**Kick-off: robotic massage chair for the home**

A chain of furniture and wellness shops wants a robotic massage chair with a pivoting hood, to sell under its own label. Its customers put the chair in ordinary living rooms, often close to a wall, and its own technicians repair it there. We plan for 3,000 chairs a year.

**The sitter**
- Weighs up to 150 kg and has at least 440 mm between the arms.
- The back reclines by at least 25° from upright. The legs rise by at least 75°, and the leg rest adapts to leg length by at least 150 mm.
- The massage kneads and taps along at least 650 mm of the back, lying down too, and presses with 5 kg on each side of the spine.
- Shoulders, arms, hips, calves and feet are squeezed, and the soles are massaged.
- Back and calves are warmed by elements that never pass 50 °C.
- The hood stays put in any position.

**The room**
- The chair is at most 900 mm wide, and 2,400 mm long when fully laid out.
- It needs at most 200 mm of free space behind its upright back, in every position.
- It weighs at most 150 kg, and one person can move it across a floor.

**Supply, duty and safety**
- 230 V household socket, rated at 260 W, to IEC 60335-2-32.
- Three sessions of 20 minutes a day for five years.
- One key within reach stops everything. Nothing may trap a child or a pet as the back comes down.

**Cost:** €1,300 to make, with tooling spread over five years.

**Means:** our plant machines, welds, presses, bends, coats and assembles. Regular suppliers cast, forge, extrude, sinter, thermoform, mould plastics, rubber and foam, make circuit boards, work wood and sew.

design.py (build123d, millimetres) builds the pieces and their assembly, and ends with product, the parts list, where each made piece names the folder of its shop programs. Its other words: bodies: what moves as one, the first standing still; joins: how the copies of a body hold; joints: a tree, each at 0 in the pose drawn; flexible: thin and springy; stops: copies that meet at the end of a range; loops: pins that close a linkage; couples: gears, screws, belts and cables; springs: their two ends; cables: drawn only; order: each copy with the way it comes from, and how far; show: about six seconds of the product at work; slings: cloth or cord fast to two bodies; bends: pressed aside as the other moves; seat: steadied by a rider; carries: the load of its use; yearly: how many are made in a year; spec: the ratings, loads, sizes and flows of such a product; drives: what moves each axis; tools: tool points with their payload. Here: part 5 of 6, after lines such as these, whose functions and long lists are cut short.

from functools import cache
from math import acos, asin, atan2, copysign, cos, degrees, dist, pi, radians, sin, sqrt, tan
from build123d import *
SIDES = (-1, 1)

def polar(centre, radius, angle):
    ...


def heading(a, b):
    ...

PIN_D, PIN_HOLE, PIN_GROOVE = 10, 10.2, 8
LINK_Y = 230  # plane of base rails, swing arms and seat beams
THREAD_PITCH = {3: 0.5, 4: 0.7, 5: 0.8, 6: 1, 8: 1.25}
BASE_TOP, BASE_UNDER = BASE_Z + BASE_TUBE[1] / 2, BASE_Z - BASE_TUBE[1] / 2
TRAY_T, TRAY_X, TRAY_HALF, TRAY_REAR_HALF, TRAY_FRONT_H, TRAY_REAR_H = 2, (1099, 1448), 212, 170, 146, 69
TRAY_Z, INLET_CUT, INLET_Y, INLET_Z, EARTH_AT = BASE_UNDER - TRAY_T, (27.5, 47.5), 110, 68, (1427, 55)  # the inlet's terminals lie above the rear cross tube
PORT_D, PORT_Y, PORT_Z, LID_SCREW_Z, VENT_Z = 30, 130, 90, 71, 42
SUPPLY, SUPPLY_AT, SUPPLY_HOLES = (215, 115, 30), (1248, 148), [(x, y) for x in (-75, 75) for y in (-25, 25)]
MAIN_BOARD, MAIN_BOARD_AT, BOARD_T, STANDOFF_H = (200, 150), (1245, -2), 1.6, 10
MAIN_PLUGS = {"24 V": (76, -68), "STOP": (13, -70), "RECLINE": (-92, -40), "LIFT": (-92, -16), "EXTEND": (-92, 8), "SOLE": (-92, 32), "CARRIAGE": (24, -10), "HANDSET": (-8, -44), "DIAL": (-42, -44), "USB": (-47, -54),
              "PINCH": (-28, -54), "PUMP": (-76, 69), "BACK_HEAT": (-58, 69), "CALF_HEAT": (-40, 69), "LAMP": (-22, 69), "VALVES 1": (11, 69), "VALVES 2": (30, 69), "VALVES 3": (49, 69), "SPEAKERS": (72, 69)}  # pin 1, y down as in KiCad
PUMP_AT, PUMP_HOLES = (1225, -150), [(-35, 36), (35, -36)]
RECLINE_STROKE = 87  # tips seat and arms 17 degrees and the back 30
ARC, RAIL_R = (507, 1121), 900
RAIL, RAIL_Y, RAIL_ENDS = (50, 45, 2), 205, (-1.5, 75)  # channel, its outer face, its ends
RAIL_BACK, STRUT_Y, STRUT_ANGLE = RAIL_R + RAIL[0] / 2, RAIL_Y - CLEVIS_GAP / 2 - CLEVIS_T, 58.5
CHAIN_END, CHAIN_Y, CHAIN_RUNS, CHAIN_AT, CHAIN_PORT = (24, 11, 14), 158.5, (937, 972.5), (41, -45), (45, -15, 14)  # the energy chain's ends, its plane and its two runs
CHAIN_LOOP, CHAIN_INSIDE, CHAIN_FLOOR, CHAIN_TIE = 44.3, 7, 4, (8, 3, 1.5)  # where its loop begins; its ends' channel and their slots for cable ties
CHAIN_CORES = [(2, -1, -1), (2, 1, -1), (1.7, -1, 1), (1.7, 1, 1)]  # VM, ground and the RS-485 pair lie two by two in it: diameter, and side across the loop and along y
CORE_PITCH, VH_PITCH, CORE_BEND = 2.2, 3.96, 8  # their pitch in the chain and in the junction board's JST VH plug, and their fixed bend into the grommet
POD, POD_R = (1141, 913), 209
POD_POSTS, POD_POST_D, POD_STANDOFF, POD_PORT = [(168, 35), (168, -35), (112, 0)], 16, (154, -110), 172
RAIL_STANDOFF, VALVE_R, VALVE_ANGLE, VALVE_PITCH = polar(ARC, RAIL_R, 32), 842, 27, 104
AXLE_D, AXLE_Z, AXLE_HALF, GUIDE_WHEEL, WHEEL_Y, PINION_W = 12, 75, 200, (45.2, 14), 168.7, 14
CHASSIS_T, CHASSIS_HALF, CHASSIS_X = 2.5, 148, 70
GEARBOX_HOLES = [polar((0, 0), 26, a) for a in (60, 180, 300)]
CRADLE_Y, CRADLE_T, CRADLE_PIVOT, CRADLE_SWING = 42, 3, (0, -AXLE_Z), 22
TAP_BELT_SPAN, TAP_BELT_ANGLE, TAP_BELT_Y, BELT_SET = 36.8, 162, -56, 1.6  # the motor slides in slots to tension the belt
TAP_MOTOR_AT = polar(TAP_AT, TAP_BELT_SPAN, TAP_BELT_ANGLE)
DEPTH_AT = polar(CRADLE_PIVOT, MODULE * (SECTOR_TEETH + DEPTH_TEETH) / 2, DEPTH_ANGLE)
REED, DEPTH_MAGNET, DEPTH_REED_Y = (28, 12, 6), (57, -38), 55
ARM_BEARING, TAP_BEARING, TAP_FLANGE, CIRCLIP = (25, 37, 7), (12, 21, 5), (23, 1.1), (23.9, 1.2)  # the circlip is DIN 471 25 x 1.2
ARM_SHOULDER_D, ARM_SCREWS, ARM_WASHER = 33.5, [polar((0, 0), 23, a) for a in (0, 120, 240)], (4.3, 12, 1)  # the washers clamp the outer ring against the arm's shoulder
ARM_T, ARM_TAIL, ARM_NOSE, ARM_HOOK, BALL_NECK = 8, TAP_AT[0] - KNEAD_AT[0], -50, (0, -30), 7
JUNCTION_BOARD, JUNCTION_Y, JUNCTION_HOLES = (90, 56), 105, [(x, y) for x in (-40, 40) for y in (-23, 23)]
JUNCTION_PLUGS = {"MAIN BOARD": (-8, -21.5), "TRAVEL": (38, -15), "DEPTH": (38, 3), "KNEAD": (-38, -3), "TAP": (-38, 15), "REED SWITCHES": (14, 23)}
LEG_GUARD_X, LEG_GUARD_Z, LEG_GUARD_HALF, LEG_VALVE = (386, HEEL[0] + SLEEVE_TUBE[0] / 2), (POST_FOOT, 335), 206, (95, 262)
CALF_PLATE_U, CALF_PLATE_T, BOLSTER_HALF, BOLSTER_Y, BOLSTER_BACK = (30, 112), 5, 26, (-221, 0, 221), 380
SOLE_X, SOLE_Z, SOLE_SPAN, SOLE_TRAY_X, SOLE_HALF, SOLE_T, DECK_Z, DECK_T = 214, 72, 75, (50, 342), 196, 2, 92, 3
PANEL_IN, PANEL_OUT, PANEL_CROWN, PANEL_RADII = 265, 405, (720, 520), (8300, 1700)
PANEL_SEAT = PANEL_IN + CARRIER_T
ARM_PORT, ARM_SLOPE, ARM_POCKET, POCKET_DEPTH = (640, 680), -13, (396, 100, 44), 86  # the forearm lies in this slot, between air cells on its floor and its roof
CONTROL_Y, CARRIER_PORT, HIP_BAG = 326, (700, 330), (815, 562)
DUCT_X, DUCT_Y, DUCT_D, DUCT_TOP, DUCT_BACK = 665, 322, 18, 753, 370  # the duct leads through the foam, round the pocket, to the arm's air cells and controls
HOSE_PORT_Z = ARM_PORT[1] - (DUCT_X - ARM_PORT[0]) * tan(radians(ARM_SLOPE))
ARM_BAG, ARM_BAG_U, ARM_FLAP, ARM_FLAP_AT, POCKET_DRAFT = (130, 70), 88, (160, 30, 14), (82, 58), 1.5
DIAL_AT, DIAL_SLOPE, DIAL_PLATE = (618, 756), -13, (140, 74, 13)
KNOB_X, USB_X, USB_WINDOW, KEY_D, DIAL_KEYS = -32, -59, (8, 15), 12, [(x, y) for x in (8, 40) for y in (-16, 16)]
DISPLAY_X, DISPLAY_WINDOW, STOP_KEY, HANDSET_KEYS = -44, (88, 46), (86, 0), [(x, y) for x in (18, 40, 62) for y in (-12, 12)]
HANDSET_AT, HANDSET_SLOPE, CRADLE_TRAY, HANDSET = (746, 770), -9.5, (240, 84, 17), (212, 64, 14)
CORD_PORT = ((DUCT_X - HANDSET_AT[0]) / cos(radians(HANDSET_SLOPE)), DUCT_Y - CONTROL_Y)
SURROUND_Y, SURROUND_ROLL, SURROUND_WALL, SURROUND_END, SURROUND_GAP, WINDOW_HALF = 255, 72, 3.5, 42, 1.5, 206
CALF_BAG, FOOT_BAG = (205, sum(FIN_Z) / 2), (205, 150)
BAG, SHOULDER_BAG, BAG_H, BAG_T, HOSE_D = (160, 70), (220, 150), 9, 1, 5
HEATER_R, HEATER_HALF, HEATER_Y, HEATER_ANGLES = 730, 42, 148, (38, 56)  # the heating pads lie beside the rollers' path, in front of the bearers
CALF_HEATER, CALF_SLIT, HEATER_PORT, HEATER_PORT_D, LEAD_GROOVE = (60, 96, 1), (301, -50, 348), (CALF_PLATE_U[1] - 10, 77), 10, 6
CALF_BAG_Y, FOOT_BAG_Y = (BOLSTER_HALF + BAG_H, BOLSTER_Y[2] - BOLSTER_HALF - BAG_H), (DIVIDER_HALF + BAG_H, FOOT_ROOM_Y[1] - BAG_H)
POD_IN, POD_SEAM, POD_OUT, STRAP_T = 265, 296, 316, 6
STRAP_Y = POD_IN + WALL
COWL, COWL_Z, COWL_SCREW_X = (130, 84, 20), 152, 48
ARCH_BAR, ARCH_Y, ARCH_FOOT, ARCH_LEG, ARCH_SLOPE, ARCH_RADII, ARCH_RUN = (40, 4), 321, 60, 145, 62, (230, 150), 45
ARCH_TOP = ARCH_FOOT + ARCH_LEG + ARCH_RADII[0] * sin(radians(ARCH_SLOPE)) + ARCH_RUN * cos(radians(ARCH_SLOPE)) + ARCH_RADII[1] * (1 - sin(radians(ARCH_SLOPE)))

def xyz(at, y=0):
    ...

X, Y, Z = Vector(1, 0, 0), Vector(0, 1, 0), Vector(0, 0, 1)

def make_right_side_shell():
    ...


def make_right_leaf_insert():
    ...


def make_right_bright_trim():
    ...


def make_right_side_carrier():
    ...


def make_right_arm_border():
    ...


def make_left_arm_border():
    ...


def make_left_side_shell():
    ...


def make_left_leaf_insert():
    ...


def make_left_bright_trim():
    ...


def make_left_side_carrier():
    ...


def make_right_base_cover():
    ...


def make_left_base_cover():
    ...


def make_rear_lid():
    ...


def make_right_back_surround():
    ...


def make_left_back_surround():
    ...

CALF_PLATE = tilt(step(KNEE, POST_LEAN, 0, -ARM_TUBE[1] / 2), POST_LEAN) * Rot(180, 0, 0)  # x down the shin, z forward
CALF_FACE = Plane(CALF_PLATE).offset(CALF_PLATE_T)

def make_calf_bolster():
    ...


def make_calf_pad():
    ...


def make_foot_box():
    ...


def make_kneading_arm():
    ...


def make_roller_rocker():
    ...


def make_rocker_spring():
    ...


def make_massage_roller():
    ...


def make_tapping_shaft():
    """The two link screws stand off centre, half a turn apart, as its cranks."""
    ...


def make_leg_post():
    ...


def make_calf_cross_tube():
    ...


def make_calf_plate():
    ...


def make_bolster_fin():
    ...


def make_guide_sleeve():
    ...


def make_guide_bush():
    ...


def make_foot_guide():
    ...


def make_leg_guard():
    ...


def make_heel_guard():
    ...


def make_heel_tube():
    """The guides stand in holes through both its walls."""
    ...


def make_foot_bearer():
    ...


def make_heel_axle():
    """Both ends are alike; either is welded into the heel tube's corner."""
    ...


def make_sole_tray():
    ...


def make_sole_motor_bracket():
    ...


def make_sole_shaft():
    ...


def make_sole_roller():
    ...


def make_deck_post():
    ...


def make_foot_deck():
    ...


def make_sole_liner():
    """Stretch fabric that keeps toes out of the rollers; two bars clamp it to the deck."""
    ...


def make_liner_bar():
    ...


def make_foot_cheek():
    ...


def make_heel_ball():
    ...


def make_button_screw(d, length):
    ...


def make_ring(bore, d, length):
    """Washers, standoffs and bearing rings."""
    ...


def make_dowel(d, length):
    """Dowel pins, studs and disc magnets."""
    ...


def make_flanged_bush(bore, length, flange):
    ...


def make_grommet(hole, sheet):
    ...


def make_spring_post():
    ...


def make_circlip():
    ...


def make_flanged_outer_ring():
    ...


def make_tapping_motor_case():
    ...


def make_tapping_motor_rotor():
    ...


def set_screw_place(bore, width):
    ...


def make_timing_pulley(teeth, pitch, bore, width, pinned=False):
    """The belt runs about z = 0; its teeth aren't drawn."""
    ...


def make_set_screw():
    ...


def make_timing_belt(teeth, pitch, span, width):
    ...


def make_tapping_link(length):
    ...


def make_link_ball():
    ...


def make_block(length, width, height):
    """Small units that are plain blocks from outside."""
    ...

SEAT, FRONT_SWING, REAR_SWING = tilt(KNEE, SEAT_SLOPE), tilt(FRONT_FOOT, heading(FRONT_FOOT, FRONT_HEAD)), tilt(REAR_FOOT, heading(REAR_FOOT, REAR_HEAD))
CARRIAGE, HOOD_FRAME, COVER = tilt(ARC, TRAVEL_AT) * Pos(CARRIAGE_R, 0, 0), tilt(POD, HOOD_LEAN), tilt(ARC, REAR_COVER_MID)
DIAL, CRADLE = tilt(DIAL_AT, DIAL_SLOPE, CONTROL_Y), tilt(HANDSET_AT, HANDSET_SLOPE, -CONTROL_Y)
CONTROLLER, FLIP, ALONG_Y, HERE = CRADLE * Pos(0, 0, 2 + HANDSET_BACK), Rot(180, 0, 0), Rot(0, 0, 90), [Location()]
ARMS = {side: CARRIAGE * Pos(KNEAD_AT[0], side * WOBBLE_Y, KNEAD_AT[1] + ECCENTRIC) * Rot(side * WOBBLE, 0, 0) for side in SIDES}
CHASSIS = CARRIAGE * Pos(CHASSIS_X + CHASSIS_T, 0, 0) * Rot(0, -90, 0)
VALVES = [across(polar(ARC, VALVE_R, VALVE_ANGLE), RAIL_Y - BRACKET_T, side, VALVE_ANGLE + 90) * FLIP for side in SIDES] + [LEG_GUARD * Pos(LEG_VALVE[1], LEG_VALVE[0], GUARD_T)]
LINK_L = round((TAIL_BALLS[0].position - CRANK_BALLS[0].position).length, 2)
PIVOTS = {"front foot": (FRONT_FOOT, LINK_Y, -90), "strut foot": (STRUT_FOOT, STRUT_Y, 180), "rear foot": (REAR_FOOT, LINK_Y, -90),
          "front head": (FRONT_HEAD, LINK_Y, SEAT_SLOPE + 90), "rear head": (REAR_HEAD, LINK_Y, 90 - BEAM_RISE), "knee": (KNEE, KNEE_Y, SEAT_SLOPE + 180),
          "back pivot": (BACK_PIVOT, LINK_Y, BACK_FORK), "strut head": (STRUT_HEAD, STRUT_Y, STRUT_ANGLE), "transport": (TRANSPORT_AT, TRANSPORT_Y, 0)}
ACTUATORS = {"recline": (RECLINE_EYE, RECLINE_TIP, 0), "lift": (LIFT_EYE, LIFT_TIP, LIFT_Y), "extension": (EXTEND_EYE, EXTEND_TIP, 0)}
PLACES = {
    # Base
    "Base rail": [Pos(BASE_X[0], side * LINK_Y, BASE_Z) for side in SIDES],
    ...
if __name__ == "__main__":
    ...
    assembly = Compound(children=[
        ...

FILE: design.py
        *[place * make_ring(ARM_BEARING[0], 28.8, ARM_BEARING[2]) for place in PLACES["Arm bearing inner ring"]],  # Arm bearing inner ring
        *[place * make_ring(28.9, *ARM_BEARING[1:]) for place in PLACES["Arm bearing outer ring"]],  # Arm bearing outer ring
        *[place * make_circlip() for place in PLACES["Bearing circlip"]],  # Bearing circlip
        *[place * make_ring(*ARM_WASHER) for place in PLACES["Bearing washer"]],  # Bearing washer
        *[place * make_button_screw(4, 8) for place in PLACES["Bearing screw, thread lock"]],  # Bearing screw, thread lock
        *[place * make_kneading_arm() for place in PLACES["Kneading arm"]],  # Kneading arm
        *[place * make_flanged_bush(PIN_D, ARM_T + 1, 18) for place in PLACES["Rocker bush"]],  # Rocker bush
        *[place * make_roller_rocker() for place in PLACES["Roller rocker"]],  # Roller rocker
        *[place * make_massage_roller() for place in PLACES["Massage roller"]],  # Massage roller
        *[place * make_flanged_bush(PIN_D, 7, 18) for place in PLACES["Roller bush"]],  # Roller bush
        *[place * make_dowel(5, 12) for place in PLACES["Rocker stop pin"]],  # Rocker stop pin
        *[place * make_spring_post() for place in PLACES["Spring post"]],  # Spring post
        *[place * make_rocker_spring() for place in PLACES["Rocker spring"]],  # Rocker spring
        *[place * make_tapping_shaft() for place in PLACES["Tapping shaft"]],  # Tapping shaft
        *[place * make_ring(TAP_BEARING[0], 14.9, TAP_BEARING[2]) for place in PLACES["Tap bearing inner ring"]],  # Tap bearing inner ring
        *[place * make_flanged_outer_ring() for place in PLACES["Tap bearing outer ring"]],  # Tap bearing outer ring
        *[place * make_tapping_motor_case() for place in PLACES["Tapping motor"]],  # Tapping motor
        *[place * make_tapping_motor_rotor() for place in PLACES["Tapping motor rotor"]],  # Tapping motor rotor
        *[place * make_button_screw(3, 6) for place in PLACES["Tapping motor screw, thread lock"]],  # Tapping motor screw, thread lock
        *[place * make_timing_pulley(20, 2, 5, 6) for place in PLACES["Motor pulley"]],  # Motor pulley
        *[place * make_timing_pulley(60, 2, AXLE_D, 6) for place in PLACES["Tapping pulley"]],  # Tapping pulley
        *[place * make_set_screw() for place in PLACES["Pulley set screw, thread lock"]],  # Pulley set screw, thread lock
        *[place * make_timing_belt((60, 20), 2, TAP_BELT_SPAN, 6) for place in PLACES["Tapping belt"]],  # Tapping belt
        *[place * make_link_ball() for place in PLACES["Link ball"]],  # Link ball
        *[place * make_tapping_link(LINK_L) for place in PLACES["Tapping link"]],  # Tapping link
        *[place * make_button_screw(5, 20) for place in PLACES["Link screw, thread lock"]],  # Link screw, thread lock
        *[place * make_leg_post() for place in PLACES["Leg post"]],  # Leg post
        *[place * make_calf_cross_tube() for place in PLACES["Calf cross tube"]],  # Calf cross tube
        *[place * make_calf_plate() for place in PLACES["Calf plate"]],  # Calf plate
        *[place * make_grommet(HEATER_PORT_D, CALF_PLATE_T) for place in PLACES["Calf grommet"]],  # Calf grommet
        *[place * make_bolster_fin() for place in PLACES["Bolster fin"]],  # Bolster fin
        *[place * make_calf_bolster() for place in PLACES["Calf bolster"]],  # Calf bolster
        *[place * make_calf_pad() for place in PLACES["Calf pad"]],  # Calf pad
        *[place * make_block(*CALF_HEATER) for place in PLACES["Calf heater"]],  # Calf heater
        *[place * make_dowel(12, 3) for place in PLACES["Calf magnet"]],  # Calf magnet
        *[place * make_guide_sleeve() for place in PLACES["Guide sleeve"]],  # Guide sleeve
        *[place * make_guide_bush() for place in PLACES["Guide bush"]],  # Guide bush
        *[place * make_leg_guard() for place in PLACES["Leg guard"]],  # Leg guard
        *[place * make_foot_guide() for place in PLACES["Foot guide"]],  # Foot guide
        *[place * make_heel_tube() for place in PLACES["Heel tube"]],  # Heel tube
        *[place * make_foot_bearer() for place in PLACES["Foot bearer"]],  # Foot bearer
        *[place * make_heel_axle() for place in PLACES["Heel axle"]],  # Heel axle
        *[place * make_heel_guard() for place in PLACES["Heel guard"]],  # Heel guard
        *[place * make_sole_tray() for place in PLACES["Sole tray"]],  # Sole tray
        *[place * make_sole_motor_bracket() for place in PLACES["Sole motor bracket"]],  # Sole motor bracket
        *[place * make_sole_shaft() for place in PLACES["Sole shaft"]],  # Sole shaft
        *[place * make_sole_roller() for place in PLACES["Sole roller"]],  # Sole roller
        *[place * make_timing_pulley(20, 5, AXLE_D, 9, True) for place in PLACES["Sole pulley"]],  # Sole pulley
        *[place * make_timing_belt((20, 20), 5, SOLE_SPAN, 9) for place in PLACES["Sole belt"]],  # Sole belt
        *[place * make_deck_post() for place in PLACES["Deck post"]],  # Deck post
        *[place * make_foot_deck() for place in PLACES["Foot deck"]],  # Foot deck
        *[place * make_foot_cheek() for place in PLACES["Foot cheek"]],  # Foot cheek
        *[place * make_liner_bar() for place in PLACES["Liner bar"]],  # Liner bar
        *[place * make_button_screw(5, 16) for place in PLACES["Deck screw"]],  # Deck screw
        *[place * make_heel_ball() for place in PLACES["Heel ball"]],  # Heel ball
        *[place * make_sole_liner() for place in PLACES["Sole liner"]],  # Sole liner
        make_rear_lid(),  # Rear lid-1
        make_foot_box(),  # Foot box-1
        make_left_base_cover(),  # Left base cover-1
        make_left_side_carrier(),  # Left side carrier-1
        make_left_side_shell(),  # Left side shell-1
        make_left_leaf_insert(),  # Left leaf insert-1
        make_left_arm_border(),  # Left arm border-1
        make_left_back_surround(),  # Left back surround-1
        make_right_base_cover(),  # Right base cover-1
        make_right_side_carrier(),  # Right side carrier-1
        make_right_side_shell(),  # Right side shell-1
        make_right_leaf_insert(),  # Right leaf insert-1
        make_right_arm_border(),  # Right arm border-1
        make_right_back_surround(),  # Right back surround-1
        *[place * make_left_bright_trim() for place in PLACES["Left bright trim"]],  # Left bright trim
        *[place * make_right_bright_trim() for place in PLACES["Right bright trim"]],  # Right bright trim
    ])


# ======================================================================== The product

def every(*names):
    return [f"{name}-{k + 1}" for name in names for k in range(len(PLACES[name]))]


def some(name, *numbers):
    return [f"{name}-{k}" for k in numbers]


def span(name, first, last):
    return some(name, *range(first, last + 1))


def pivots(name, *which):
    each = 4 if name == "Pivot bush" else 2
    return [f"{name}-{list(PIVOTS).index(pivot) * each + k + 1}" for pivot in which for k in range(each)]


def clevises(*which):
    return [copy for name in ("Clevis", "Pivot pin", "Pin clip") for copy in pivots(name, *which)]


def pinned(*numbers):
    return some("Pivot pin", *numbers) + some("Pin clip", *numbers)


def handed(*names):
    return [f"{side} {name}-1" for name in names for side in ("Left", "Right")]


def frame_of(copy):
    name, number = copy.rsplit("-", 1)
    return Plane(PLACES[name][int(number) - 1])


def numbers(vector):
    return [round(v, 4) + 0.0 for v in vector]


def made(material, finish, *names):
    return {name: {"folder": name.lower().replace(" ", "_"), "material": material, "finish": finish} for name in names}


def standard(size, *names):
    return {name: {"bought": size} for name in names}


def unit(bought, material, finish, grams, **more):
    return {"bought": bought, "material": material, "finish": finish, "grams": grams, **more}


def tapped(d, points, z, depth):
    return [{"male": False, "d": d, "pitch": THREAD_PITCH[d], "from": [*at, z], "to": [*at, z + depth]} for at in points]


def each_to_each(how, first, second):
    return [[a, b, how] for a in first for b in second]


def in_turn(how, first, second):
    """Joins the first copies to the second ones in turn: left, right, left, right."""
    return [[a, second[k % len(second)], how] for k, a in enumerate(first)]


def in_runs(how, first, second):
    """Joins a run of the first copies to each of the second ones."""
    return [[a, second[k * len(second) // len(first)], how] for k, a in enumerate(first)]


def put(copies, way="z", travel=60):
    """Steps for these copies, which come from a direction, along an axis of their own, or from their side of the chair."""
    steps = {}
    for copy in copies:
        if isinstance(way, str):
            frame = frame_of(copy)
            own = {"z": frame.z_dir, "x": frame.x_dir, "y": frame.y_dir, "side": Y * copysign(1, frame.origin.Y)}[way.lstrip("-")]
        steps.setdefault(tuple(numbers((own * (-1 if "-" in way else 1) if isinstance(way, str) else Vector(way)).normalized())), []).append(copy)
    return [{"put": group, "from": list(direction), "travel": travel} for direction, group in steps.items()]


def reached(copies, travel, then):
    """Steps for screws and pins that are brought in through the frame, and then along their own axis."""
    return [{"put": [copy], "path": [numbers(frame_of(copy).z_dir * travel), numbers(then)]} for copy in copies]


def pin_and_clip(*which, then=None):
    return (reached(some("Pivot pin", *which), 80, then) if then else put(some("Pivot pin", *which), "z", 36)) + put(some("Pin clip", *which), "-x", 20)


def built(name, steps, way, travel):
    return [{"group": name, "steps": steps}, {"put": [f"@{name}"], "from": numbers(Vector(way).normalized()), "travel": travel}]


def hinge(name, on, moves, at, axis=Y, **more):
    return {"name": name, "type": "hinge", "on": on, "moves": moves, "at": numbers(at), "axis": numbers(axis), **more}


def on_carriage(at, y=0):
    return (CARRIAGE * Pos(*xyz(at, y))).position


def actuator_joints(name, on, ends, **more):
    eye, tip, y = ACTUATORS[name]
    return [hinge(f"{name} actuator swing", on, f"{name} actuator", xyz(eye, y)),
            {"name": name, "type": "slide", "on": f"{name} actuator", "moves": f"{name} rod", "at": xyz(eye, y), "axis": numbers(Vector(xyz(polar((0, 0), 1, heading(eye, tip))))), "range": ends, **more}]


BEIGE, PEARL, BLUE_GREY, BLACK = "#cdb9a5 plastic", "#e6e0d4 paint", "#98a1b8 paint", "black paint"
STEEL, HANDS = "mild steel S235", {"left": -1, "right": 1}
BACK_OUT, ROLLERS = Plane(CARRIAGE).x_dir, dict(zip([f"{hand} {level}" for hand in HANDS for level in ("lower", "upper")], every("Massage roller")))
GEARBOX_THREADS = lambda width: tapped(5, GEARBOX_HOLES, 0, -10) + tapped(5, GEARBOX_HOLES, -width, 10)
SET_THREAD = lambda *size: [{"male": False, "d": 3, "pitch": 0.5, **{end: numbers((set_screw_place(*size) * Pos(0, 0, z)).position) for end, z in (("from", 1), ("to", -4))}}]
AT_WORK = {"recline": 1 - RECLINE_STROKE, "travel": 30, "depth": -8}  # lying back, with the rollers run out against the spine
RECLINE_NAME = "electric linear actuator 24 V, 6000 N, 5 mm/s, stroke 100, self-locking, with end switches set to 87 and Hall encoder"
LIFT_NAME = "electric linear actuator 24 V, 3000 N, 8 mm/s, stroke 110, self-locking, with end switches and Hall encoder"
EXTENSION_NAME = "electric linear actuator 24 V, 1500 N, 15 mm/s, stroke 200, self-locking, with end switches and Hall encoder"
TRAVEL_NAME = "worm gear motor 24 V, 8 N m, 26 rpm, 70:1, self-locking, hollow shaft 12, with Hall encoder and suppression"
DEPTH_NAME = "worm gear motor 24 V, 8 N m, 10 rpm, 180:1, self-locking, hollow shaft 12, with Hall encoder and suppression"
KNEADING_NAME = "worm gear motor 24 V, 6 N m, 40 rpm, 50:1, double shaft 12, with Hall encoder, index sensor on the shaft, and suppression"
SOLE_NAME = "worm gear motor 24 V, 3 N m, 30 rpm, 60:1, hollow shaft 12, with Hall encoder and suppression"
TAPPING_NAME = "brushed DC motor 38 mm, 24 V, 0.15 N m, 1500 rpm, with Hall encoder and suppression"
LINK_NAME, ENCODER_NAME = f"double rod end M5, adjustable, set to {LINK_L:.1f} between centres and locked", "jog dial encoder, 12 mm body, 20 detents, with push switch"


def side_panel(hand):
    side, own = HANDS[hand], lambda name: every(name)[HANDS[hand] > 0::2]
    carrier, shell, leaf, trim, border = [[f"{hand.title()} {name}-1"] for name in ("side carrier", "side shell", "leaf insert", "bright trim", "arm border")]
    up = Plane(DIAL if side > 0 else CRADLE).z_dir
    dial = [*put(every("Dial plate")), *put(every("Dial encoder", "Dial encoder shaft"), "-z", 30), *put(span("Control key", 1, 4) + every("USB socket", "Encoder nut"), "z", 20), *built("knob", put(every("Dial knob")) + put(every("Knob ring"), "-z", 12), up, 30)]
    handset = [*put(every("Handset case")), *put(every("Display"), "z", 30), *put(span("Control key", 5, 10) + every("Stop button"), "z", 20),
               *put(every("Handset back"), "z", 20), *put(every("Handset screw", "Cord grip"), "z", 15)]
    return built(f"{hand} panel", [*put(shell, Y), *put(leaf + trim, Y * side, 40), *put(own("Leaf screw"), "z", 20), *put(border, -Y * side, 160), *put(carrier, -Y * side, 160), *put(own("Shell screw"), "z", 130),
                                   *put(own("Arm air cell") + own("Hip air cell"), -Y * side, 100), *put(own("Arm flap"), -Y * side, 20),
                                   *(built("dial", dial, up, 40) if side > 0 else put(every("Handset cradle"), up, 40) + built("handset", handset, up, 40))], Y * side, 200)


def roller_arm(hand):
    side, k = HANDS[hand], (HANDS[hand] + 3) // 2
    out = Plane(ARMS[side]).y_dir * side
    return built(f"{hand} roller arm", [
        *put(some("Kneading arm", k)), *put(some("Arm bearing outer ring", k) + some("Arm bearing inner ring", k), out, 20), *put(some("Kneading eccentric", k) + some("Rocker bush", k), -out, 25),
        *put(some("Bearing circlip", k), out, 10), *put(span("Bearing washer", 3 * k - 2, 3 * k), out, 10), *put(span("Bearing screw, thread lock", 3 * k - 2, 3 * k), out, 15),
        *put(some("Rocker stop pin", k) + some("Spring post", k), out, 25), *built(f"{hand} rocker", put(some("Roller rocker", k)) + put(some("Roller pin", 2 * k - 1, 2 * k) + some("Spring post", k + 2), out, 40) + put(some("Rocker pin", k), "z", 25), -out, 30),
        *put(some("Pin clip", 28 + k), "-x", 20),
        *[s for n in (2 * k - 1, 2 * k) for s in built(f"roller {n}", put(some("Massage roller", n)) + put(some("Roller bush", 2 * n - 1, 2 * n), "z", 12), -out, 35) + put(some("Pin clip", 24 + n), "-x", 20)],
        *put(some("Rocker spring", k), out, 20)], Y * side, 40)


def back_side(hand):
    """A rail, with all that is welded and screwed to it, goes over the carriage's wheels."""
    side, k, own = HANDS[hand], (HANDS[hand] + 3) // 2, lambda *names: [copy for name in names for copy in every(name)[HANDS[hand] > 0::2]]
    return built(f"{hand} rail", [
        *put(own("Track rail")), *put(own("Bearer post", "Pod bracket", "Hoop lug") + some("Outrigger", k + 2), Y * side), *put(own("Pad bearer"), "-x"), *put(own("Pod post", "Surround standoff")),
        *put(pivots("Clevis", "back pivot", "strut head")[k - 1::2]), *put(own("Rack"), -Y * side, 40), *put(own("Rack screw") + every("Limit magnet") * (side > 0), "z", 15),
        *put(own("Bracket grommet")), *put(some("Valve bank", k), "z", 40), *put(some("Valve screw", 2 * k - 1, 2 * k), "z", 15)], Y * side, 80)


def pod(hand):
    side, k, own = HANDS[hand], (HANDS[hand] + 3) // 2, lambda name: every(name)[(len(PLACES[name]) // 2) * (HANDS[hand] > 0):][:len(PLACES[name]) // 2]
    return built(f"{hand} pod", [
        *put(own("Pod strap")), *put(own("Hood stub") + own("Hood stop pin"), Y * side, 70), *put(own("Stop web"), "z", 30), *put(own("Pod housing"), -Y * side), *put(own("Housing screw"), "z", 15),
        *built(f"{hand} speaker", put(own("Speaker cowl")) + put(own("Loudspeaker"), "-z", 25), -Y * side, 30), *put(own("Cowl screw"), "z", 20), *put(own("Shoulder air cell"), -Y * side, 30)], Y * side, 100)


BASE_STEPS = [
    *put(some("Base rail", 1)), *put(every("Base cross tube", "Buffer tube", "Anchor tube"), Z), *put(some("Base rail", 2), Y), *put(some("Outrigger", 1, 2) + some("Actuator tab", 1), Z),
    *put(pivots("Clevis", "front foot", "strut foot", "rear foot", "transport")), *put(every("Power tray"), -Z, 170), *put(span("Board standoff", 1, 6) + every("Earth stud"), -Z, 20),
    *put(span("Rivet nut", 1, 8) + some("Rivet nut", 13, 14), "z", 20), *put(every("Floor pad", "Buffer"), "z", 20), *put(every("Pad screw", "Buffer screw", "Tube plug"), "z", 50),
    *put(some("Floor wheel", 1, 2), X), *pin_and_clip(17, 18)]
LINKAGE_STEPS = [
    *built("front swing", [*put(every("Front swing tube")), *put(every("Front swing arm"), "side"), *put(pivots("Pivot bush", "front foot", "front head"), "z", 12)], Z, 80), *pin_and_clip(1, 2),
    *built("rear swing", [*put(every("Rear swing tube")), *put(every("Recline lever"), Y, 240), *put(every("Rear swing arm"), "side"), *put(every("Swing guard"), "-z", 20),
                          *put(pivots("Pivot bush", "rear foot", "rear head"), "z", 12)], Z, 120), *pin_and_clip(5, 6),
    *[s for k in (1, 2) for s in built(f"strut {k}", put(some("Back strut", k)) + put(some("Pivot bush", 3 + 2 * k, 4 + 2 * k, 27 + 2 * k, 28 + 2 * k), "z", 12), Z, 80)], *pin_and_clip(3, 4),
    *put(every("Recline actuator", "Recline actuator rod"), frame_of("Recline actuator-1").z_dir, 120), *pin_and_clip(19, 20, then=Z * 500)]
POWER_STEPS = [
    *put(handed("base cover")[:1], -Y, 30), *put(handed("base cover")[1:], Y, 30), *reached(every("Base cover screw"), 110, Z * 500), *put(every("Grommet"), X, 20), *put(every("Mains inlet"), "z", 40),
    *put(every("Power supply", "Air pump", "Main board", "Earth tag"), Z, 160), *put(every("Tray screw, thread lock") + span("Board screw", 1, 6) + every("Earth nut"), "z", 15), *put(every("Rear lid"), Z, 130), *put(every("Lid screw"), "z", 20)]
SEAT_STEPS = [
    *built("seat frame", [*put(every("Seat cross tube")), *put(every("Seat beam"), "side"), *put(every("Panel stay"), "x"), *put(every("Panel hanger"), "x", 50), *put(pivots("Clevis", "front head", "rear head", "knee")), *put(some("Actuator tab", 2), "x", 40),
                          *put(pivots("Pivot bush", "back pivot") + span("Rivet nut", 9, 12), "z", 15)], Z, 120), *pin_and_clip(7, 8, 9, 10)]
CRADLE_STEPS = [
    *put(every("Kneading motor", "Kneading motor shaft"), Y), *built("tapping crank", put(every("Tapping shaft")) + put(every("Tap bearing outer ring", "Tap bearing inner ring"), "z", 30), BACK_OUT, 60),
    *built("left cradle plate", [*put(some("Cradle plate", 1)), *put(some("Shaft bush", 3), "z", 15), *put(every("Tapping motor", "Tapping motor rotor"), Y, 30), *put(every("Tapping motor screw, thread lock"), "z", 15)], -Y, 120),
    *put(some("Cradle plate", 2), Y, 40), *put(some("Shaft bush", 4) + span("Gearbox screw, thread lock", 10, 15), "z", 20), *put(every("Depth magnet"), "z", 10),
    *built("tapping belt drive", put(every("Tapping pulley", "Motor pulley")) + [{"put": every("Tapping belt"), "in_place": "wound"}], -Y, 30), *put(some("Pulley set screw, thread lock", 1, 2), "z", 15),
    *roller_arm("left"), *roller_arm("right"), *put(span("Cross pin", 7, 8), "z", 30),
    *[s for k in (1, 2) for s in put(some("Tapping link", k) + some("Link ball", k, k + 2), Y * (2 * k - 3), 30)], *put(every("Link screw, thread lock"), "z", 25)]
CARRIAGE_STEPS = [
    *put(every("Carriage chassis")), *put(span("Board standoff", 7, 10), "-z", 20), *put(every("Junction board"), "z", 120), *put(span("Board screw", 7, 10), "z", 15), *put(some("Shaft bush", 1, 2) + every("Limit switch"), "z", 15),
    *put(every("Chassis grommet") + some("Chain end", 1), "z", 15), *put(every("Chain screw, thread lock"), "z", 20),
    *put(every("Travel motor", "Travel motor hub", "Depth motor", "Depth motor hub"), -BACK_OUT, 130), *put(span("Gearbox screw, thread lock", 1, 6), "z", 20),
    *put(every("Depth pinion"), -BACK_OUT, 120), *put(every("Depth shaft"), Y, 310), *put(span("Cross pin", 4, 6), "z", 22), *put(every("Travel axle"), Y, 410),
    {"group": "cradle", "steps": CRADLE_STEPS}, {"put": ["@cradle"], "path": [numbers((on_carriage(CRADLE_PIVOT) - on_carriage(DEPTH_AT)) / 8), numbers(BACK_OUT * -200)]},
    *put(every("Inner spacer"), -BACK_OUT, 100), *put(every("Cradle axle"), Y, 410), *put(every("Shim washer"), "z", 60), *put(every("Guide wheel"), "z", 50), *put(some("Axle clip", 1, 2), "-x", 25),
    *put(every("Travel pinion"), "z", 30), *put(span("Cross pin", 1, 3), "-z", 22)]
BACK_STEPS = [
    *built("back frame", [*CARRIAGE_STEPS, *back_side("left"), *put(every("End bar"), Y, 80), *back_side("right"), *put(every("End bar screw, thread lock"), "z", 20), *put(some("Guard hoop", 1), "x"),
                          *built("chain hoop", put(some("Guard hoop", 2)) + put(some("Chain end", 2), "z", 20) + put(every("Chain hoop screw"), "z", 20), frame_of("Guard hoop-2").x_dir, 60), *put(every("Hoop screw"), "z", 20),
                          *put(every("Pod hoop"), "x", 220), *put(every("Pod hoop screw, thread lock"), "z", 40), *put(every("Lower cover"), "x", 80), *put(every("Lower cover screw"), "z", 15)], xyz(polar((0, 0), 1, STRUT_ANGLE - 90)), 700),
    *pin_and_clip(13, 14, 15, 16)]

FOOT_STEPS = [
    *put(every("Heel tube")), *put(every("Foot guide"), Z), *put(some("Actuator tab", 5), "x", 40), *put(every("Heel axle"), "z", 40), *put(every("Heel guard"), X, 100), *put(every("Foot bearer"), Z), *put(every("Sole tray"), -Z, 80), *put(every("Sole motor bracket", "Deck post"), Z, 80),
    *put(span("Shaft bush", 5, 8), "z", 15), *put(every("Sole motor", "Sole motor hub"), Z, 80), *put(span("Gearbox screw, thread lock", 7, 9), "z", 20), *put(every("Sole roller"), Z, 80),
    *built("sole belt drive", put(every("Sole pulley")) + [{"put": every("Sole belt"), "in_place": "wound"}], Z, 80), *put(every("Sole shaft"), Y, 410), *put(span("Axle clip", 3, 6), Z, 25),
    *put(span("Cross pin", 9, 15), Z, 60), *built("deck", put(every("Foot deck")) + put(every("Foot cheek"), Z, 20), Z, 120), *put(every("Heel ball"), "z", 20),
    *put(every("Sole liner"), Z, 110), *put(every("Liner bar"), Z, 110), *put(every("Deck screw"), "z", 20), *put(some("Floor wheel", 3, 4), "z", 30), *put(some("Pin clip", 31, 32), "-x", 20),
    *put(every("Extension actuator", "Extension actuator rod"), Z, 60), *pin_and_clip(24, then=Z * 400), *put(span("Air cell", 5, 8), Z, 90), *put(every("Foot box"), Z, 220)]
LEG_STEPS = [
    *built("leg rest", [
        *put(every("Calf cross tube")), *put(every("Leg post"), "side"), *put(some("Actuator tab", 3, 4), "x", 40), *put(every("Calf plate")), *put(every("Bolster fin"), CALF_FACE.z_dir), *put(every("Guide sleeve"), X), *put(every("Leg guard"), X, 100),
        *put(pivots("Pivot bush", "knee") + every("Guide bush"), "z", 25), *put(every("Calf grommet"), "z", 8), *put(every("Leg valve stud"), "-z", 15),
        *put(some("Valve bank", 3), "z", 100), *put(every("Leg valve nut"), "z", 15), *built("foot section", FOOT_STEPS, -Z, 360),
        *pin_and_clip(23, then=X * 200)], -X, 200),
    *pin_and_clip(11, 12), {"put": every("Lift actuator", "Lift actuator rod"), "path": [numbers(frame_of("Lift actuator-1").z_dir * 45), numbers(frame_of("Lift actuator-1").x_dir * -240), numbers(X * 1000)]}, *pin_and_clip(21, 22)]
HOOD_STEPS = [
    *put(every("Strap screw"), "z", 25), *put(every("Pod ring"), "z", 70), *put(every("Ring screw"), "z", 50), *put(some("Pressure plate", 1, 2), "z", 35), *put(some("Friction washer", 1, 2), "z", 35), *put(every("Hub plate"), "side", 35), *put(some("Friction washer", 3, 4), "z", 30),
    *put(some("Pressure plate", 3, 4), "z", 30), *put(every("Disc spring"), "z", 30), *put(every("Hood nut, thread lock"), "z", 20),
    *built("hood", [*put(every("Hood band")), *put(every("Hood crown"), "z", 200), *put(every("Hood arch"), "-x", 450), *put(every("Crown screw", "Band screw", "Hood lamp", "Scent cartridge"), "z", 25), *put(every("Hood rim"), "z", 20), *put(every("Rim screw"), "z", 20)],
           Plane(HOOD_FRAME).z_dir, 400),
    *put(every("Arch screw, thread lock"), "z", 15), *put(every("Hood cheek"), "y", 40), *put(every("Cheek screw"), "z", 45), *put(every("Hub cap"), "z", 15)]
TRIM_STEPS = [
    *built("back cushion", [*put(every("Back pad")), *put(every("Back heater"), frame_of("Back pad-1").x_dir, 40), *put(every("Back cloth"), frame_of("Back pad-1").x_dir, 40), *put(every("Head flap"), "-x"), *put(every("Pillow"), "-x")], (-1, 0, 0.4), 300),
    *put(every("Seat board"), "z", 40), *put(every("Seat screw"), "z", 25), *put(every("Seat pad"), (-0.5, 0, 1), 120), *put(every("Hip flap"), Z, 80),
    *[s for k in (1, 2) for s in built(f"calf pad {k}", put(some("Calf pad", k)) + put(some("Calf heater", k), "y", 140) + put(span("Calf magnet", 4 * k - 3, 4 * k), "-z", 20), -X, 200)],
    *put(every("Calf bolster"), -X, 230), *put(span("Air cell", 1, 4), -X, 150), *put(every("Knee flap"), "z", 150)]

# ======================================================================== Cables and hoses

def run(body, *points, side=1, frame=Location()):
    """Points that move with one body; with side -1 they lie on the sitter's left."""
    return [(body, (frame * Pos(x, side * y, z)).position) for x, y, z in points]


def on_arc(*points, side=1):
    """Points of the back as (radius, angle, y)."""
    return run("back", *[xyz(polar(ARC, radius, angle), y) for radius, angle, y in points], side=side)


def headings(route):
    chords = [(b - a).normalized() for (_, a), (_, b) in zip(route, route[1:])]
    return [(a + b).normalized() for a, b in zip(chords[:1] + chords, chords + chords[-1:])]


def lane(route, k):
    """One of twelve places in a bundle, which is tied three wide and four high."""
    column, row = k % 3 - 1, k // 3 - 1.5
    return [(body, at + (Y * column + way.cross(Y).normalized() * row) * LANE) for (body, at), way in zip(route, headings(route))]


def cable(d, route, finish="black rubber"):
    return {"d": d, "finish": finish, "through": [[body, [round(v, 1) for v in at], [round(v, 2) + 0.0 for v in way]] for (body, at), way in zip(route, headings(route))]}


def hose(route):
    return cable(HOSE_D, route, "#b7a390 plastic")


def plug(name):
    x, y = MAIN_BOARD_AT[0] + MAIN_PLUGS[name][0], MAIN_BOARD_AT[1] - MAIN_PLUGS[name][1]
    return run("base", (x, y, TRAY_Z + STANDOFF_H + BOARD_T + 1), (x, y, 50))


def junction_plug(name, along=0):
    x, y = JUNCTION_PLUGS[name]
    return run("carriage", *[(x + along, JUNCTION_Y - y, STANDOFF_H + BOARD_T + z) for z in (1, 9)], frame=CHASSIS)


def nozzle(copy, lead=12):
    """Into an air cell's nozzle."""
    name, number = copy.rsplit("-", 1)
    body, size = {"Shoulder air cell": ("back", SHOULDER_BAG), "Hip air cell": ("seat", SHOULDER_BAG), "Arm air cell": ("seat", ARM_BAG), "Air cell": ("calf" if int(number) <= 4 else "foot", BAG)}[name]
    return run(body, *[(size[0] / 2 + 10 + x, 0, 0) for x in (lead, -9)], frame=frame_of(copy).location)


def valve_port(bank, k):
    """Out of a valve bank; port 0 is its inlet."""
    return run("calf" if bank == 2 else "back", *[(VALVE_PORT * (2 - k), 0, z) for z in (28, 34)], frame=VALVES[bank])


def valve_lead(bank):
    return run("calf" if bank == 2 else "back", (0, 34, 16), (0, 13, 14), frame=VALVES[bank] * Rot(0, 0, 180 * (bank == 1)))


def motor_lead(name, body, *points):
    """Into an actuator's gear case, with points in its own frame."""
    return run(body, *points, frame=frame_of(f"{name} actuator-1").location)


def trunk(side):
    """From the tray through its grommet, and up the front of the rear swing arm."""
    return (run("base", (1150, PORT_Y - 12, PORT_Z + 4), (TRAY_X[0] + 12, PORT_Y, PORT_Z), (TRAY_X[0] - 14, PORT_Y, PORT_Z), (1060, 150, PORT_Z - 4), (1036, 184, PORT_Z - 6), side=side)
            + run("rear swing", (34, LINK_Y - 6, 42), (130, LINK_Y, 33), (220, LINK_Y, 32), (290, LINK_Y - 10, 35), side=side, frame=REAR_SWING))


def to_back(side, k):
    """Along the seat beam's inner face, outside the rail; it dips before the back's pivot, as slack for the recline."""
    return lane(trunk(side) + run("seat", *[(x, BACK_LOOM_Y, z) for x, z in BACK_BIGHT], side=side) + on_arc((822, 40, 208), side=side), k)


def under_beam(side):
    """Forward from the rear swing arm in a bight for the recline, outside the rail, which rises beside the beam."""
    return trunk(side) + run("seat", *[(x, FRONT_LOOM_Y, z) for x, z in SWING_BIGHT], side=side)


def past_rail(side):
    """Up to the beam's bend, and round the rail's end to the tie on the rear cross tube."""
    return under_beam(side) + run("seat", (735, FRONT_LOOM_Y, 318), (694, FRONT_LOOM_Y, 358), (652, 200, 378), side=side)


def to_legs(k):
    """On in a bight behind the heel guard, which pays out as the legs rise, and over the guard to the calf's cross tube."""
    return lane(past_rail(1) + run("seat", *KNEE_BIGHT), k)


def to_pod(side, k):
    """On from the back through the pod's port."""
    (x, z), up = (POD[0] + POD_PORT, POD[1]), 4 * k
    return on_arc((806, 30, 226), (816, 23, 235), (818, 18, 236), side=side) + run("back", (x + up - 6, 240, z - 8), (x + up, SURROUND_Y - 4, z), (x + up, STRAP_Y + STRAP_T + 2, z), side=side)


def up_the_panel(side, k):
    """Through the carrier's port and the panel's hollow into the duct."""
    (x, z), (dx, dy) = CARRIER_PORT, polar((0, 0), 4, 90 * k + 45)
    return run("seat", (x + 22 + dx, 238, z + 4 + dy), (x + dx, PANEL_IN - 4, z + dy), (x + dx, PANEL_SEAT + 8, z + dy), (x - 10 + dx, DUCT_Y - 8 + dy, z + 60),
               (DUCT_X + dx, DUCT_Y + dy, 560), (DUCT_X + dx, DUCT_Y + dy, 604), (DUCT_X + dx, 352 + dy, 620 - dy), *[(DUCT_X + dx, DUCT_BACK - 7.5 + dy, z) for z in (640, HOSE_PORT_Z - 24)], side=side)


def to_controls(side, lane_k, k):
    dx, dy = polar((0, 0), 4, 90 * k + 45)
    return lane(under_beam(side), lane_k) + up_the_panel(side, k) + run("seat", (DUCT_X + dx, DUCT_BACK - 7.5 + dy, 732), (DUCT_X + dx, 350, DUCT_TOP - 5), (DUCT_X + dx, DUCT_Y + 6, DUCT_TOP - 3), side=side)


def side_loom(side):
    """What both sides have: a speaker, and a valve bank with its air and its four hoses."""
    n, k = side > 0, 1 + (side > 0)
    forward = lambda port: (valve_port(n, port) + on_arc((VALVE_R - 20, VALVE_ANGLE + 1.22 * (2 - port), 156), (796 + 5 * port, 33, 162), (796 + 5 * port, 38, 164), (796 + 5 * port, 42.5, 225), side=side)
                            + run("seat", (1050, 252, 545 - 6 * port), side=side))
    down = run("seat", (985, 254, 470), (880, 254, 385), (780, 240, 342), side=side)
    return [
        cable(3, plug("SPEAKERS") + to_back(side, 9) + to_pod(side, 1) + run("back", (1290, 292, 955), (1235, 292, 1025), (1162, 290, POD[1] + COWL_Z), (POD[0], STRAP_Y + 4, POD[1] + COWL_Z), (POD[0], POD_IN - 2, POD[1] + COWL_Z), side=side)),
        cable(4, plug(f"VALVES {k}") + to_back(side, 10) + on_arc((818, 38.2, 180), (816, 36, 164), (806, 33, 176), side=side) + valve_lead(n)),
        hose(PUMP_OUT + run("base", (1140, 90 * side - 30, 104)) * n + to_back(side, 7)[1:] + on_arc((842, 37.6, 200), (842, 36.4, 164), (VALVE_R, 31, 153), side=side) + valve_port(n, 0)[::-1]),
        hose(forward(1) + run("seat", (1000, 256, 570), side=side) + nozzle(f"Hip air cell-{k}", 20)),
        *[hose(forward(port) + lane(down, 3 * port - 2) + up_the_panel(side, port - 1) + run("seat", (DUCT_X - 4, DUCT_BACK - 16, HOSE_PORT_Z + 8 * port - 20), (ARM_PORT[0] + 10, 336, ARM_PORT[1] + 8 * port - 20), side=side)
               + nozzle(f"Arm air cell-{4 * port - 8 + k}", 6)) for port in (2, 3)],
        *[hose(run("seat", (ARM_PORT[0] + 10, 336, ARM_PORT[1] + 8 * port - 20), side=side) + nozzle(f"Arm air cell-{4 * port - 6 + k}", 6)) for port in (2, 3)],  # floor and roof fill together
        hose(valve_port(n, 4) + on_arc((VALVE_R, 23.2, 154), (836, 19, 160), side=side) + run("back", (POD[0] + POD_PORT - 3, 184, POD[1] - 6), side=side)
             + run("back", *[(POD[0] + POD_PORT - 3, y, POD[1] - 3) for y in (RAIL_Y, STRAP_Y + STRAP_T + 2)], (1288, 294, 880), (1240, 294, 800), (1165, 290, POD[1] - COWL_Z), (POD[0] - 2, STRAP_Y, POD[1] - COWL_Z), side=side)
             + run("back", (POD[0] - 18, POD_IN - BAG_H, POD[1] - COWL_Z + 2), side=side) + nozzle(f"Shoulder air cell-{k}", 6))]


def leg_hoses(side):
    """Each port of the leg rest's bank fills the same cell on both sides; those of the feet hang in loops, for the foot section's stroke."""
    k, out = 1 + (side > 0), lambda port: valve_port(2, port) + run("calf", (424, LEG_VALVE[0] + 6 * side, LEG_VALVE[1] + VALVE_PORT * (2 - port) - 6))
    over = lambda x, z: [(x, 62, z), (x, -40, z)] * (side < 0)
    bights = lambda port: [(426, 102 - 7 * port, 200), *over(442, 204 - 8 * port), (444 - 7 * port, side * 112, 150), (444 - 7 * port, side * 100, 84), (444 - 7 * port, side * 70, 84),
                           (444 - 7 * port, side * 62, 170), (402, side * 78, 196 + 4 * port), (398, side * (30 * port + 4), 170), (398, side * (60 * port - 90), 84)]
    return [*[hose(out(port) + run("calf", (400, LEG_VALVE[0] + 6 * side, 260), *over(376, 264 - 5 * port), (345, y * side, 258), (300, y * side, 258), (CALF_BAG[0] + 24, y * side, 262)) + nozzle(f"Air cell-{2 * port - 2 + k}", 4))
              for port, y in zip((1, 2), CALF_BAG_Y)],
            *[hose(out(port) + run("calf", *bights(port)) + run("foot", (398, side * y, 112), (386, side * y, FOOT_BAG[1] - 6), (360, side * y, FOOT_BAG[1])) + nozzle(f"Air cell-{2 * port - 2 + k}"))
              for port, y in zip((3, 4), FOOT_BAG_Y)]]


def in_chain(out=0, aside=0):
    """Along the energy chain, so far outside the middle line of its loop and beside its plane."""
    middle, bend = sum(CHAIN_RUNS) / 2, (CHAIN_RUNS[1] - CHAIN_RUNS[0]) / 2 + out
    loop = [(middle + across_track, CHAIN_LOOP + degrees(along / middle)) for across_track, along in (polar((0, 0), bend, -a) for a in range(0, 181, 30))]
    points = [(middle + bend, a) for a in (38.7, 41.5, CHAIN_LOOP - 0.5)] + loop + [(middle - bend, a) for a in (CHAIN_LOOP - 0.5, 37, 30, 23)]
    return on_arc(*[(radius, a, CHAIN_Y + aside) for radius, a in points]) + run("carriage", (CHAIN_AT[0] - out, CHAIN_Y + aside, CHAIN_AT[1] - CHAIN_END[0] / 2), frame=CARRIAGE)


def chain_core(pin, d, row, column):
    """One core of the carriage's lead: out of the sheath at the chain's fixed end, through chain and grommet, to its pin on the junction board."""
    out, aside, along = row * CORE_PITCH / 2, column * CORE_PITCH / 2, pin * VH_PITCH
    bend = [(CHAIN_PORT[0] - out - back, *polar((CHAIN_Y - CORE_BEND, CHAIN_PORT[1] - CORE_BEND), CORE_BEND + aside, -a)) for back, a in ((2.5, 0), (1, 45), (0, 90))]
    return cable(d, on_arc((CHAIN_RUNS[1] + out, SHEATH_END, CHAIN_Y + aside)) + in_chain(out, aside)
                 + run("carriage", *[(CHAIN_AT[0] - out, CHAIN_Y + aside + 0.5, CHAIN_AT[1] + z) for z in (0, CHAIN_END[0] / 2)], *bend, (CHAIN_PORT[0] - out, 144, CHAIN_PORT[1] + aside), (44 - out, 133, along - 12), frame=CARRIAGE)
                 + junction_plug("MAIN BOARD", along)[::-1])


def key_leads(frame, keys, top, to):
    return [cable(1.2, run("seat", (x, y, top - 9), (0.8 * x + 0.2 * to[0], 0.8 * y + 0.2 * to[1], top - 11), to, frame=frame * Pos(0, 1.5 * pole, 0))) for x, y in keys for pole in SIDES]


LANE, VALVE_PORT, SHEATH_END = 5, 18, 37.4
BACK_LOOM_Y, FRONT_LOOM_Y = 212.5, 224  # between rail and seat beam; under the beam
BACK_BIGHT = [(898, 432), (975, 480), (1050, 486), (1108, 512)]
SWING_BIGHT = [(878, 390), (830, 350), (786, 296)]
KNEE_BIGHT = [(612, 166, 335), (578, 134, 272), (530, 114, 276), (508, 112, 340), (492, 112, 408), (450, 112, 428)]
SOLE_BIGHT = [(434, -80, 92), (432, -58, 73), (431, -36, 96), (431, -34, 155), (426, -34, 177), (411, -34, 185), (397, -35, 177), (392, -38, 155)]  # pays out as the foot section runs out
CHAIN_TURN = [(960, 37.4, 176), (956, 35.8, 193), (956, 34.6, 198), (959, 33.7, 192), (964, 33.4, 178), (970, 33.8, 165), (CHAIN_RUNS[1], 35, CHAIN_Y)]  # the carriage's lead turns back into the chain
PUMP_OUT = run("base", *[(PUMP_AT[0] - x, PUMP_AT[1], BASE_UNDER + 36) for x in (62, 70)], (1140, PUMP_AT[1], 68), (1132, PUMP_AT[1] + 14, 88))
SUPPLY_END, SUPPLY_TOP = SUPPLY_AT[0] + SUPPLY[0] / 2 - 8, BASE_UNDER + SUPPLY[2] - 12
ARCH_EDGE = [(-ARCH_BAR[0] / 2 - 3, y, z) for y, z in ((ARCH_Y, 140), (ARCH_Y, ARCH_FOOT + ARCH_LEG), (313, 265), (290, 320), (254, 368), (199, 408), (159, 429), (104, ARCH_TOP - 5))]
CABLES = [
    # Mains, earth and the 24 V rail
    cable(5, run("base", (TRAY_X[1] - 28, INLET_Y + 10, INLET_Z), (1398, INLET_Y + 12, INLET_Z), (1372, 148, 66), (SUPPLY_END + 4, 176, 52), (SUPPLY_END, 182, SUPPLY_TOP))),
    cable(2.8, run("base", (TRAY_X[1] - 28, INLET_Y - 12, INLET_Z), (1400, INLET_Y - 16, INLET_Z), (1402, 76, 64), (1416, 72, 48), (EARTH_AT[0] - 2, EARTH_AT[1] + 14, 18), (EARTH_AT[0], EARTH_AT[1] + 4, BASE_UNDER + 1)), "#8fae2a plastic"),
    cable(2.8, run("base", (EARTH_AT[0] - 4, EARTH_AT[1], BASE_UNDER + 1), (1414, 56, 30), (1408, 60, 56), (1385, 100, 58), (1368, 136, 56), (SUPPLY_END + 2, 158, 44), (SUPPLY_END, 162, SUPPLY_TOP)), "#8fae2a plastic"),
    cable(6, run("base", (SUPPLY_END, 118, SUPPLY_TOP), (SUPPLY_END - 2, 112, 54), (1334, 88, 66)) + plug("24 V")[::-1], "#a3231c plastic"),
    cable(4, plug("PUMP") + run("base", (1200, -88, 66), (1290, -98, 62), (1318, -130, 50), (PUMP_AT[0] + 72, PUMP_AT[1], BASE_UNDER + 36))),
    # Actuators
    cable(4.5, plug("RECLINE") + lane(trunk(1)[:4], 0) + run("base", (940, 120, 66), (790, 80, 62)) + motor_lead("Recline", "recline actuator", (40, 48, 20), (40, 24, 20))),
    cable(4.5, plug("LIFT") + lane(past_rail(-1) + run("seat", (654, -164, 372), (668, -130, 358)), 1) + motor_lead("Lift", "lift actuator", (-4, -40, 0), (20, -40, 0))),
    cable(4.5, plug("EXTEND") + to_legs(1) + run("calf", (418, 60, 392)) + motor_lead("Extension", "extension actuator", (-4, 34, 4), (20, 34, 0))),
    cable(4.5, plug("SOLE") + to_legs(2) + run("calf", (422, 72, 388), (440, 20, 345), (440, -50, 270), (436, -80, 150), *SOLE_BIGHT[:2])
          + run("foot", *SOLE_BIGHT[2:], (394, -58, 100), (372, -FOOT_BAG_Y[0], 62), (320, -FOOT_BAG_Y[0], 50), (235, -38, 50), (208, -28, 76), (200, -24, 120), (172, -4, 150))),
    # Carriage
    cable(6, plug("CARRIAGE") + to_back(1, 4)[:-1] + on_arc((860, 41.6, 211), (932, 40.6, 211), (950, 40.4, 196), (960, 39.4, 174), *CHAIN_TURN, (CHAIN_RUNS[1], SHEATH_END, CHAIN_Y))),
    cable(10, in_chain(), "black plastic"),
    *[chain_core(pin, *core) for pin, core in enumerate(CHAIN_CORES)],
    cable(2.5, plug("PINCH") + to_back(-1, 4)[:-1] + on_arc((860, 41.6, 211), (905, 42.7, 211), (940, 42.9, 210), (990, 43.1, 202), (1010, 43.1, 189), side=-1)),
    cable(4, junction_plug("TRAVEL") + run("carriage", (20, 122, 29), (-30, 124, 14), (-50, 124, 28), frame=CARRIAGE)),
    cable(4, junction_plug("DEPTH") + run("carriage", (46, 84, 44), (55, 40, 47), (55, -60, 48), (20, -91, 56), (-14, -92, 46), (-30, -101, 40), frame=CARRIAGE)),
    cable(4, junction_plug("KNEAD") + run("carriage", (42, 92, -56), (32, 62, -92), frame=CARRIAGE) + run("cradle", (26, 42, -98), (20, 22, -88), (10, 12, -64), (-10, 8, -61), (-39, 4, -64), frame=CARRIAGE)),
    cable(3.5, junction_plug("TAP") + run("carriage", (45, 78, -56), (38, 60, -90), frame=CARRIAGE) + run("cradle", (32, 42, -98), (26, 31, -84), (16, 32, -56), (0, 34, -46), (-15, 34, -39), (TAP_MOTOR_AT[0], 26, TAP_MOTOR_AT[1]), frame=CARRIAGE)),
    *[cable(1.2, junction_plug("REED SWITCHES", 1 + pole) + run("carriage", (44, 88, 0), (10, 120, -14), (-30, 140, -24), (-34, 151, -26), frame=CARRIAGE * Pos(0, 0, 1.5 * pole))
            + run("carriage", (-22, 154, -24), (-18, 153.5, -14), frame=CARRIAGE * Pos(-2 * pole, 0, 0))) for pole in SIDES],
    *[cable(1.2, junction_plug("REED SWITCHES", 5 + pole) + run("carriage", (52, 72, 14), (62, DEPTH_REED_Y, -4), *[(CHASSIS_X - 3, DEPTH_REED_Y, DEPTH_MAGNET[1] + z) for z in (22, 14)], frame=CARRIAGE * Pos(0, 1.5 * pole, 0))) for pole in SIDES],
    # Back, hood and side panels
    *side_loom(-1), *side_loom(1),
    *[cable(3, plug("BACK_HEAT") + lane(trunk(side), 11) + run("seat", (912, 210, 444), (985, 206, 484), side=side)
            + on_arc((770, 47, 206), (752, 46, 203), (747.5, 45.5, 197), (745, 45, HEATER_Y + HEATER_HALF - 1), (HEATER_R + 1.5, 45, HEATER_Y + HEATER_HALF - 8), side=side)) for side in SIDES],
    cable(2.5, plug("LAMP") + to_back(-1, 6) + to_pod(-1, 0) + run("back", (POD[0] + 140, 288, POD[1] + 18), (POD[0] + 60, 286, POD[1] + 56), (POD[0] + 6, 286, POD[1] + 40), (POD[0], 286, POD[1] + 10), (POD[0], 296, POD[1]), (POD[0], 344, POD[1]), side=-1)
          + run("hood", (-2, 353, 10), (-8, 349, 30), (-16, 336, 70), (-22, 329, 118), *ARCH_EDGE, (-17, 80, ARCH_TOP - 5), side=-1, frame=HOOD_FRAME)),
    cable(3.5, plug("HANDSET") + to_controls(-1, 3, 0) + run("seat", *[(CORD_PORT[0] + 1.5, 1.5 - CORD_PORT[1], z) for z in (-8, HANDSET[2] - 10)], frame=CONTROLLER)),
    cable(3, plug("STOP") + to_controls(-1, 5, 3) + run("seat", *[(CORD_PORT[0] - 1, -1.5 - CORD_PORT[1], z) for z in (-8, -2)], (-70, -3, 0.5), (0, 0, 0), (STOP_KEY[0] - 16, 0, 1), (*STOP_KEY, HANDSET[2] - 9), frame=CONTROLLER)),
    cable(3.5, plug("DIAL") + to_controls(1, 3, 0) + run("seat", (38, 0, 3), (0, 2, 5), (KNOB_X + 6, 0, 7), frame=DIAL)),
    cable(3, plug("USB") + to_controls(1, 5, 3) + run("seat", (36, -3, 2), (KNOB_X, -3, 2), (USB_X + 4, 0, 4), frame=DIAL)),
    *key_leads(DIAL, DIAL_KEYS, DIAL_PLATE[2], (KNOB_X, 0, DIAL_PLATE[2] - 8.5)), *key_leads(CONTROLLER, HANDSET_KEYS, HANDSET[2], (DISPLAY_X + 49, 0, HANDSET[2] - 10)),
    # Leg rest
    cable(4, plug("VALVES 3") + to_legs(6) + run("calf", (426, 112, 384), (445, 126, 300)) + valve_lead(2)),
    hose(PUMP_OUT + run("base", (1140, 60, 104)) + to_legs(8)[1:] + run("calf", (420, 90, 388), (412, LEG_VALVE[0], 320)) + valve_port(2, 0)[::-1]),
    *[cable(3, plug("CALF_HEAT") + to_legs(0) + run("calf", *((422, 140, 384), (412, 176, 382)) if side > 0 else ((422, 90, 388), (422, 20, 384), (410, -26, 383)))
            + run("calf", *[(HEATER_PORT[0], -side * BOLSTER_Y[2] / 2 - HEATER_PORT[1], z) for z in (-12, 0, 76)], frame=CALF_PLATE)
            + run("calf", *[(CALF_SLIT[0], side * BOLSTER_Y[2] / 2 + y, CALF_SLIT[2]) for y in (HEATER_PORT[1] - 3, CALF_SLIT[1] + CALF_HEATER[1] + 1)])) for side in SIDES],
    *leg_hoses(-1), *leg_hoses(1),
]

product = {
    "name": "Robotic massage chair",
    "yearly": 3000,
    "pieces": {
        **made(STEEL, BLACK, "Base rail", "Base cross tube", "Buffer tube", "Anchor tube", "Outrigger", "Clevis", "Actuator tab", "Power tray", "Front swing arm", "Rear swing arm", "Front swing tube", "Rear swing tube", "Recline lever", "Swing guard", "Back strut",
               "Seat beam", "Seat cross tube", "Panel stay", "Panel hanger", "Track rail", "Guard hoop", "Pod hoop", "Hoop lug", "Pad bearer", "Bearer post", "Pod bracket", "Pod post", "Surround standoff", "Hood arch", "Leg post", "Calf cross tube",
               "Calf plate", "Bolster fin", "Guide sleeve", "Leg guard", "Foot bearer", "Heel tube", "Heel guard", "Heel axle", "Sole tray", "Sole motor bracket", "Deck post", "Foot deck", "Foot cheek", "Liner bar"),
        **made("structural steel S355", BLACK, "Foot guide"),
        **made(STEEL, "zinc steel", "End bar", "Pod strap", "Hood stub", "Hood stop pin", "Stop web", "Hub plate", "Pressure plate", "Carriage chassis", "Inner spacer", "Cradle plate", "Kneading arm", "Roller rocker"),
        **made("steel C45", "steel", "Travel axle", "Cradle axle", "Depth shaft", "Tapping shaft", "Sole shaft", "Kneading eccentric"),
        **made("sintered steel", "dark grey steel", "Travel pinion", "Depth pinion"),
        **made("PA6-GF30", "#ece8dc plastic", "Rack"),
        **made("PA6", "black plastic", "Floor wheel"),
        **made("acetal (POM)", "#ece8dc plastic", "Guide wheel", "Guide bush", "Sole roller"),
        **made("rubber", "black rubber", "Floor pad", "Heel ball"),
        **made("rubber", "white rubber", "Massage roller"),
        **made("leather", "#cdb9a5 leather", "Knee flap", "Hip flap"),  # synthetic leather
        **made("fabric", "#b7a390 fabric", "Sole liner"), **made("fabric", "black fabric", "Back cloth"),
        **made("plywood", "plywood", "Seat board"),
        **made("FR4", "green", "Main board", "Junction board"),
        **made("ABS", PEARL, "Left side shell", "Right side shell", "Left base cover", "Right base cover", "Rear lid", "Hood cheek", "Hub cap"),
        **made("ABS", BLUE_GREY, "Left leaf insert", "Right leaf insert", "Pod ring", "Hood band", "Hood rim"),
        **made("ABS", "chrome", "Left bright trim", "Right bright trim", "Dial knob"),
        **made("ABS", "#b9b6b0 paint", "Dial plate", "Handset cradle", "Handset case", "Handset back"),
        **made("ABS", BEIGE, "Left side carrier", "Right side carrier", "Left back surround", "Right back surround", "Pod housing", "Speaker cowl", "Hood crown"),
        **made("PP", "black plastic", "Rear cover", "Lower cover"),
        # Cushions are self-skinning foam, with their seams moulded in
        **made("foam", BEIGE, "Left arm border", "Right arm border", "Arm flap", "Seat pad", "Back pad", "Head flap", "Pillow", "Calf bolster", "Calf pad", "Foot box"),
        **{name: {**entry, "flexible": True} for name, entry in made("PVC", "#b7a390 plastic", "Air cell", "Arm air cell", "Shoulder air cell").items()},
        "Hip air cell": {"folder": "shoulder_air_cell", "material": "PVC", "finish": "#b7a390 plastic", "flexible": True},
        **made("spring steel", "steel", "Rocker spring"),
        **standard("TAPPING 2.9x13", "Rack screw"), **standard("TAPPING 2.5x13", "Rim screw"), **standard("TAPPING 3.9x38", "Base cover screw"), **standard("TAPPING 4.2x13", "Leaf screw", "Cowl screw"),
        **standard("TAPPING 4.2x16", "Shell screw", "Lid screw"), **standard("TAPPING 4.2x19", "Crown screw"), **standard("TAPPING 4.8x13", "Rear cover screw", "Hoop screw"),
        **standard("TAPPING 2.9x9.5", "Handset screw"), **standard("TAPPING 4.8x9.5", "Lower cover screw"), **standard("TAPPING 3.5x9.5", "Chain hoop screw"), **standard("ISO7380 M6x8", "Pod hoop screw, thread lock"),
        **standard("TAPPING 6.3x60", "Hanger screw"), **standard("ISO7380 M3x6", "Board screw", "Tapping motor screw, thread lock", "Ring screw"), **standard("ISO7380 M4x6", "Tray screw, thread lock"), **standard("ISO10642 M4x8", "Housing screw"),
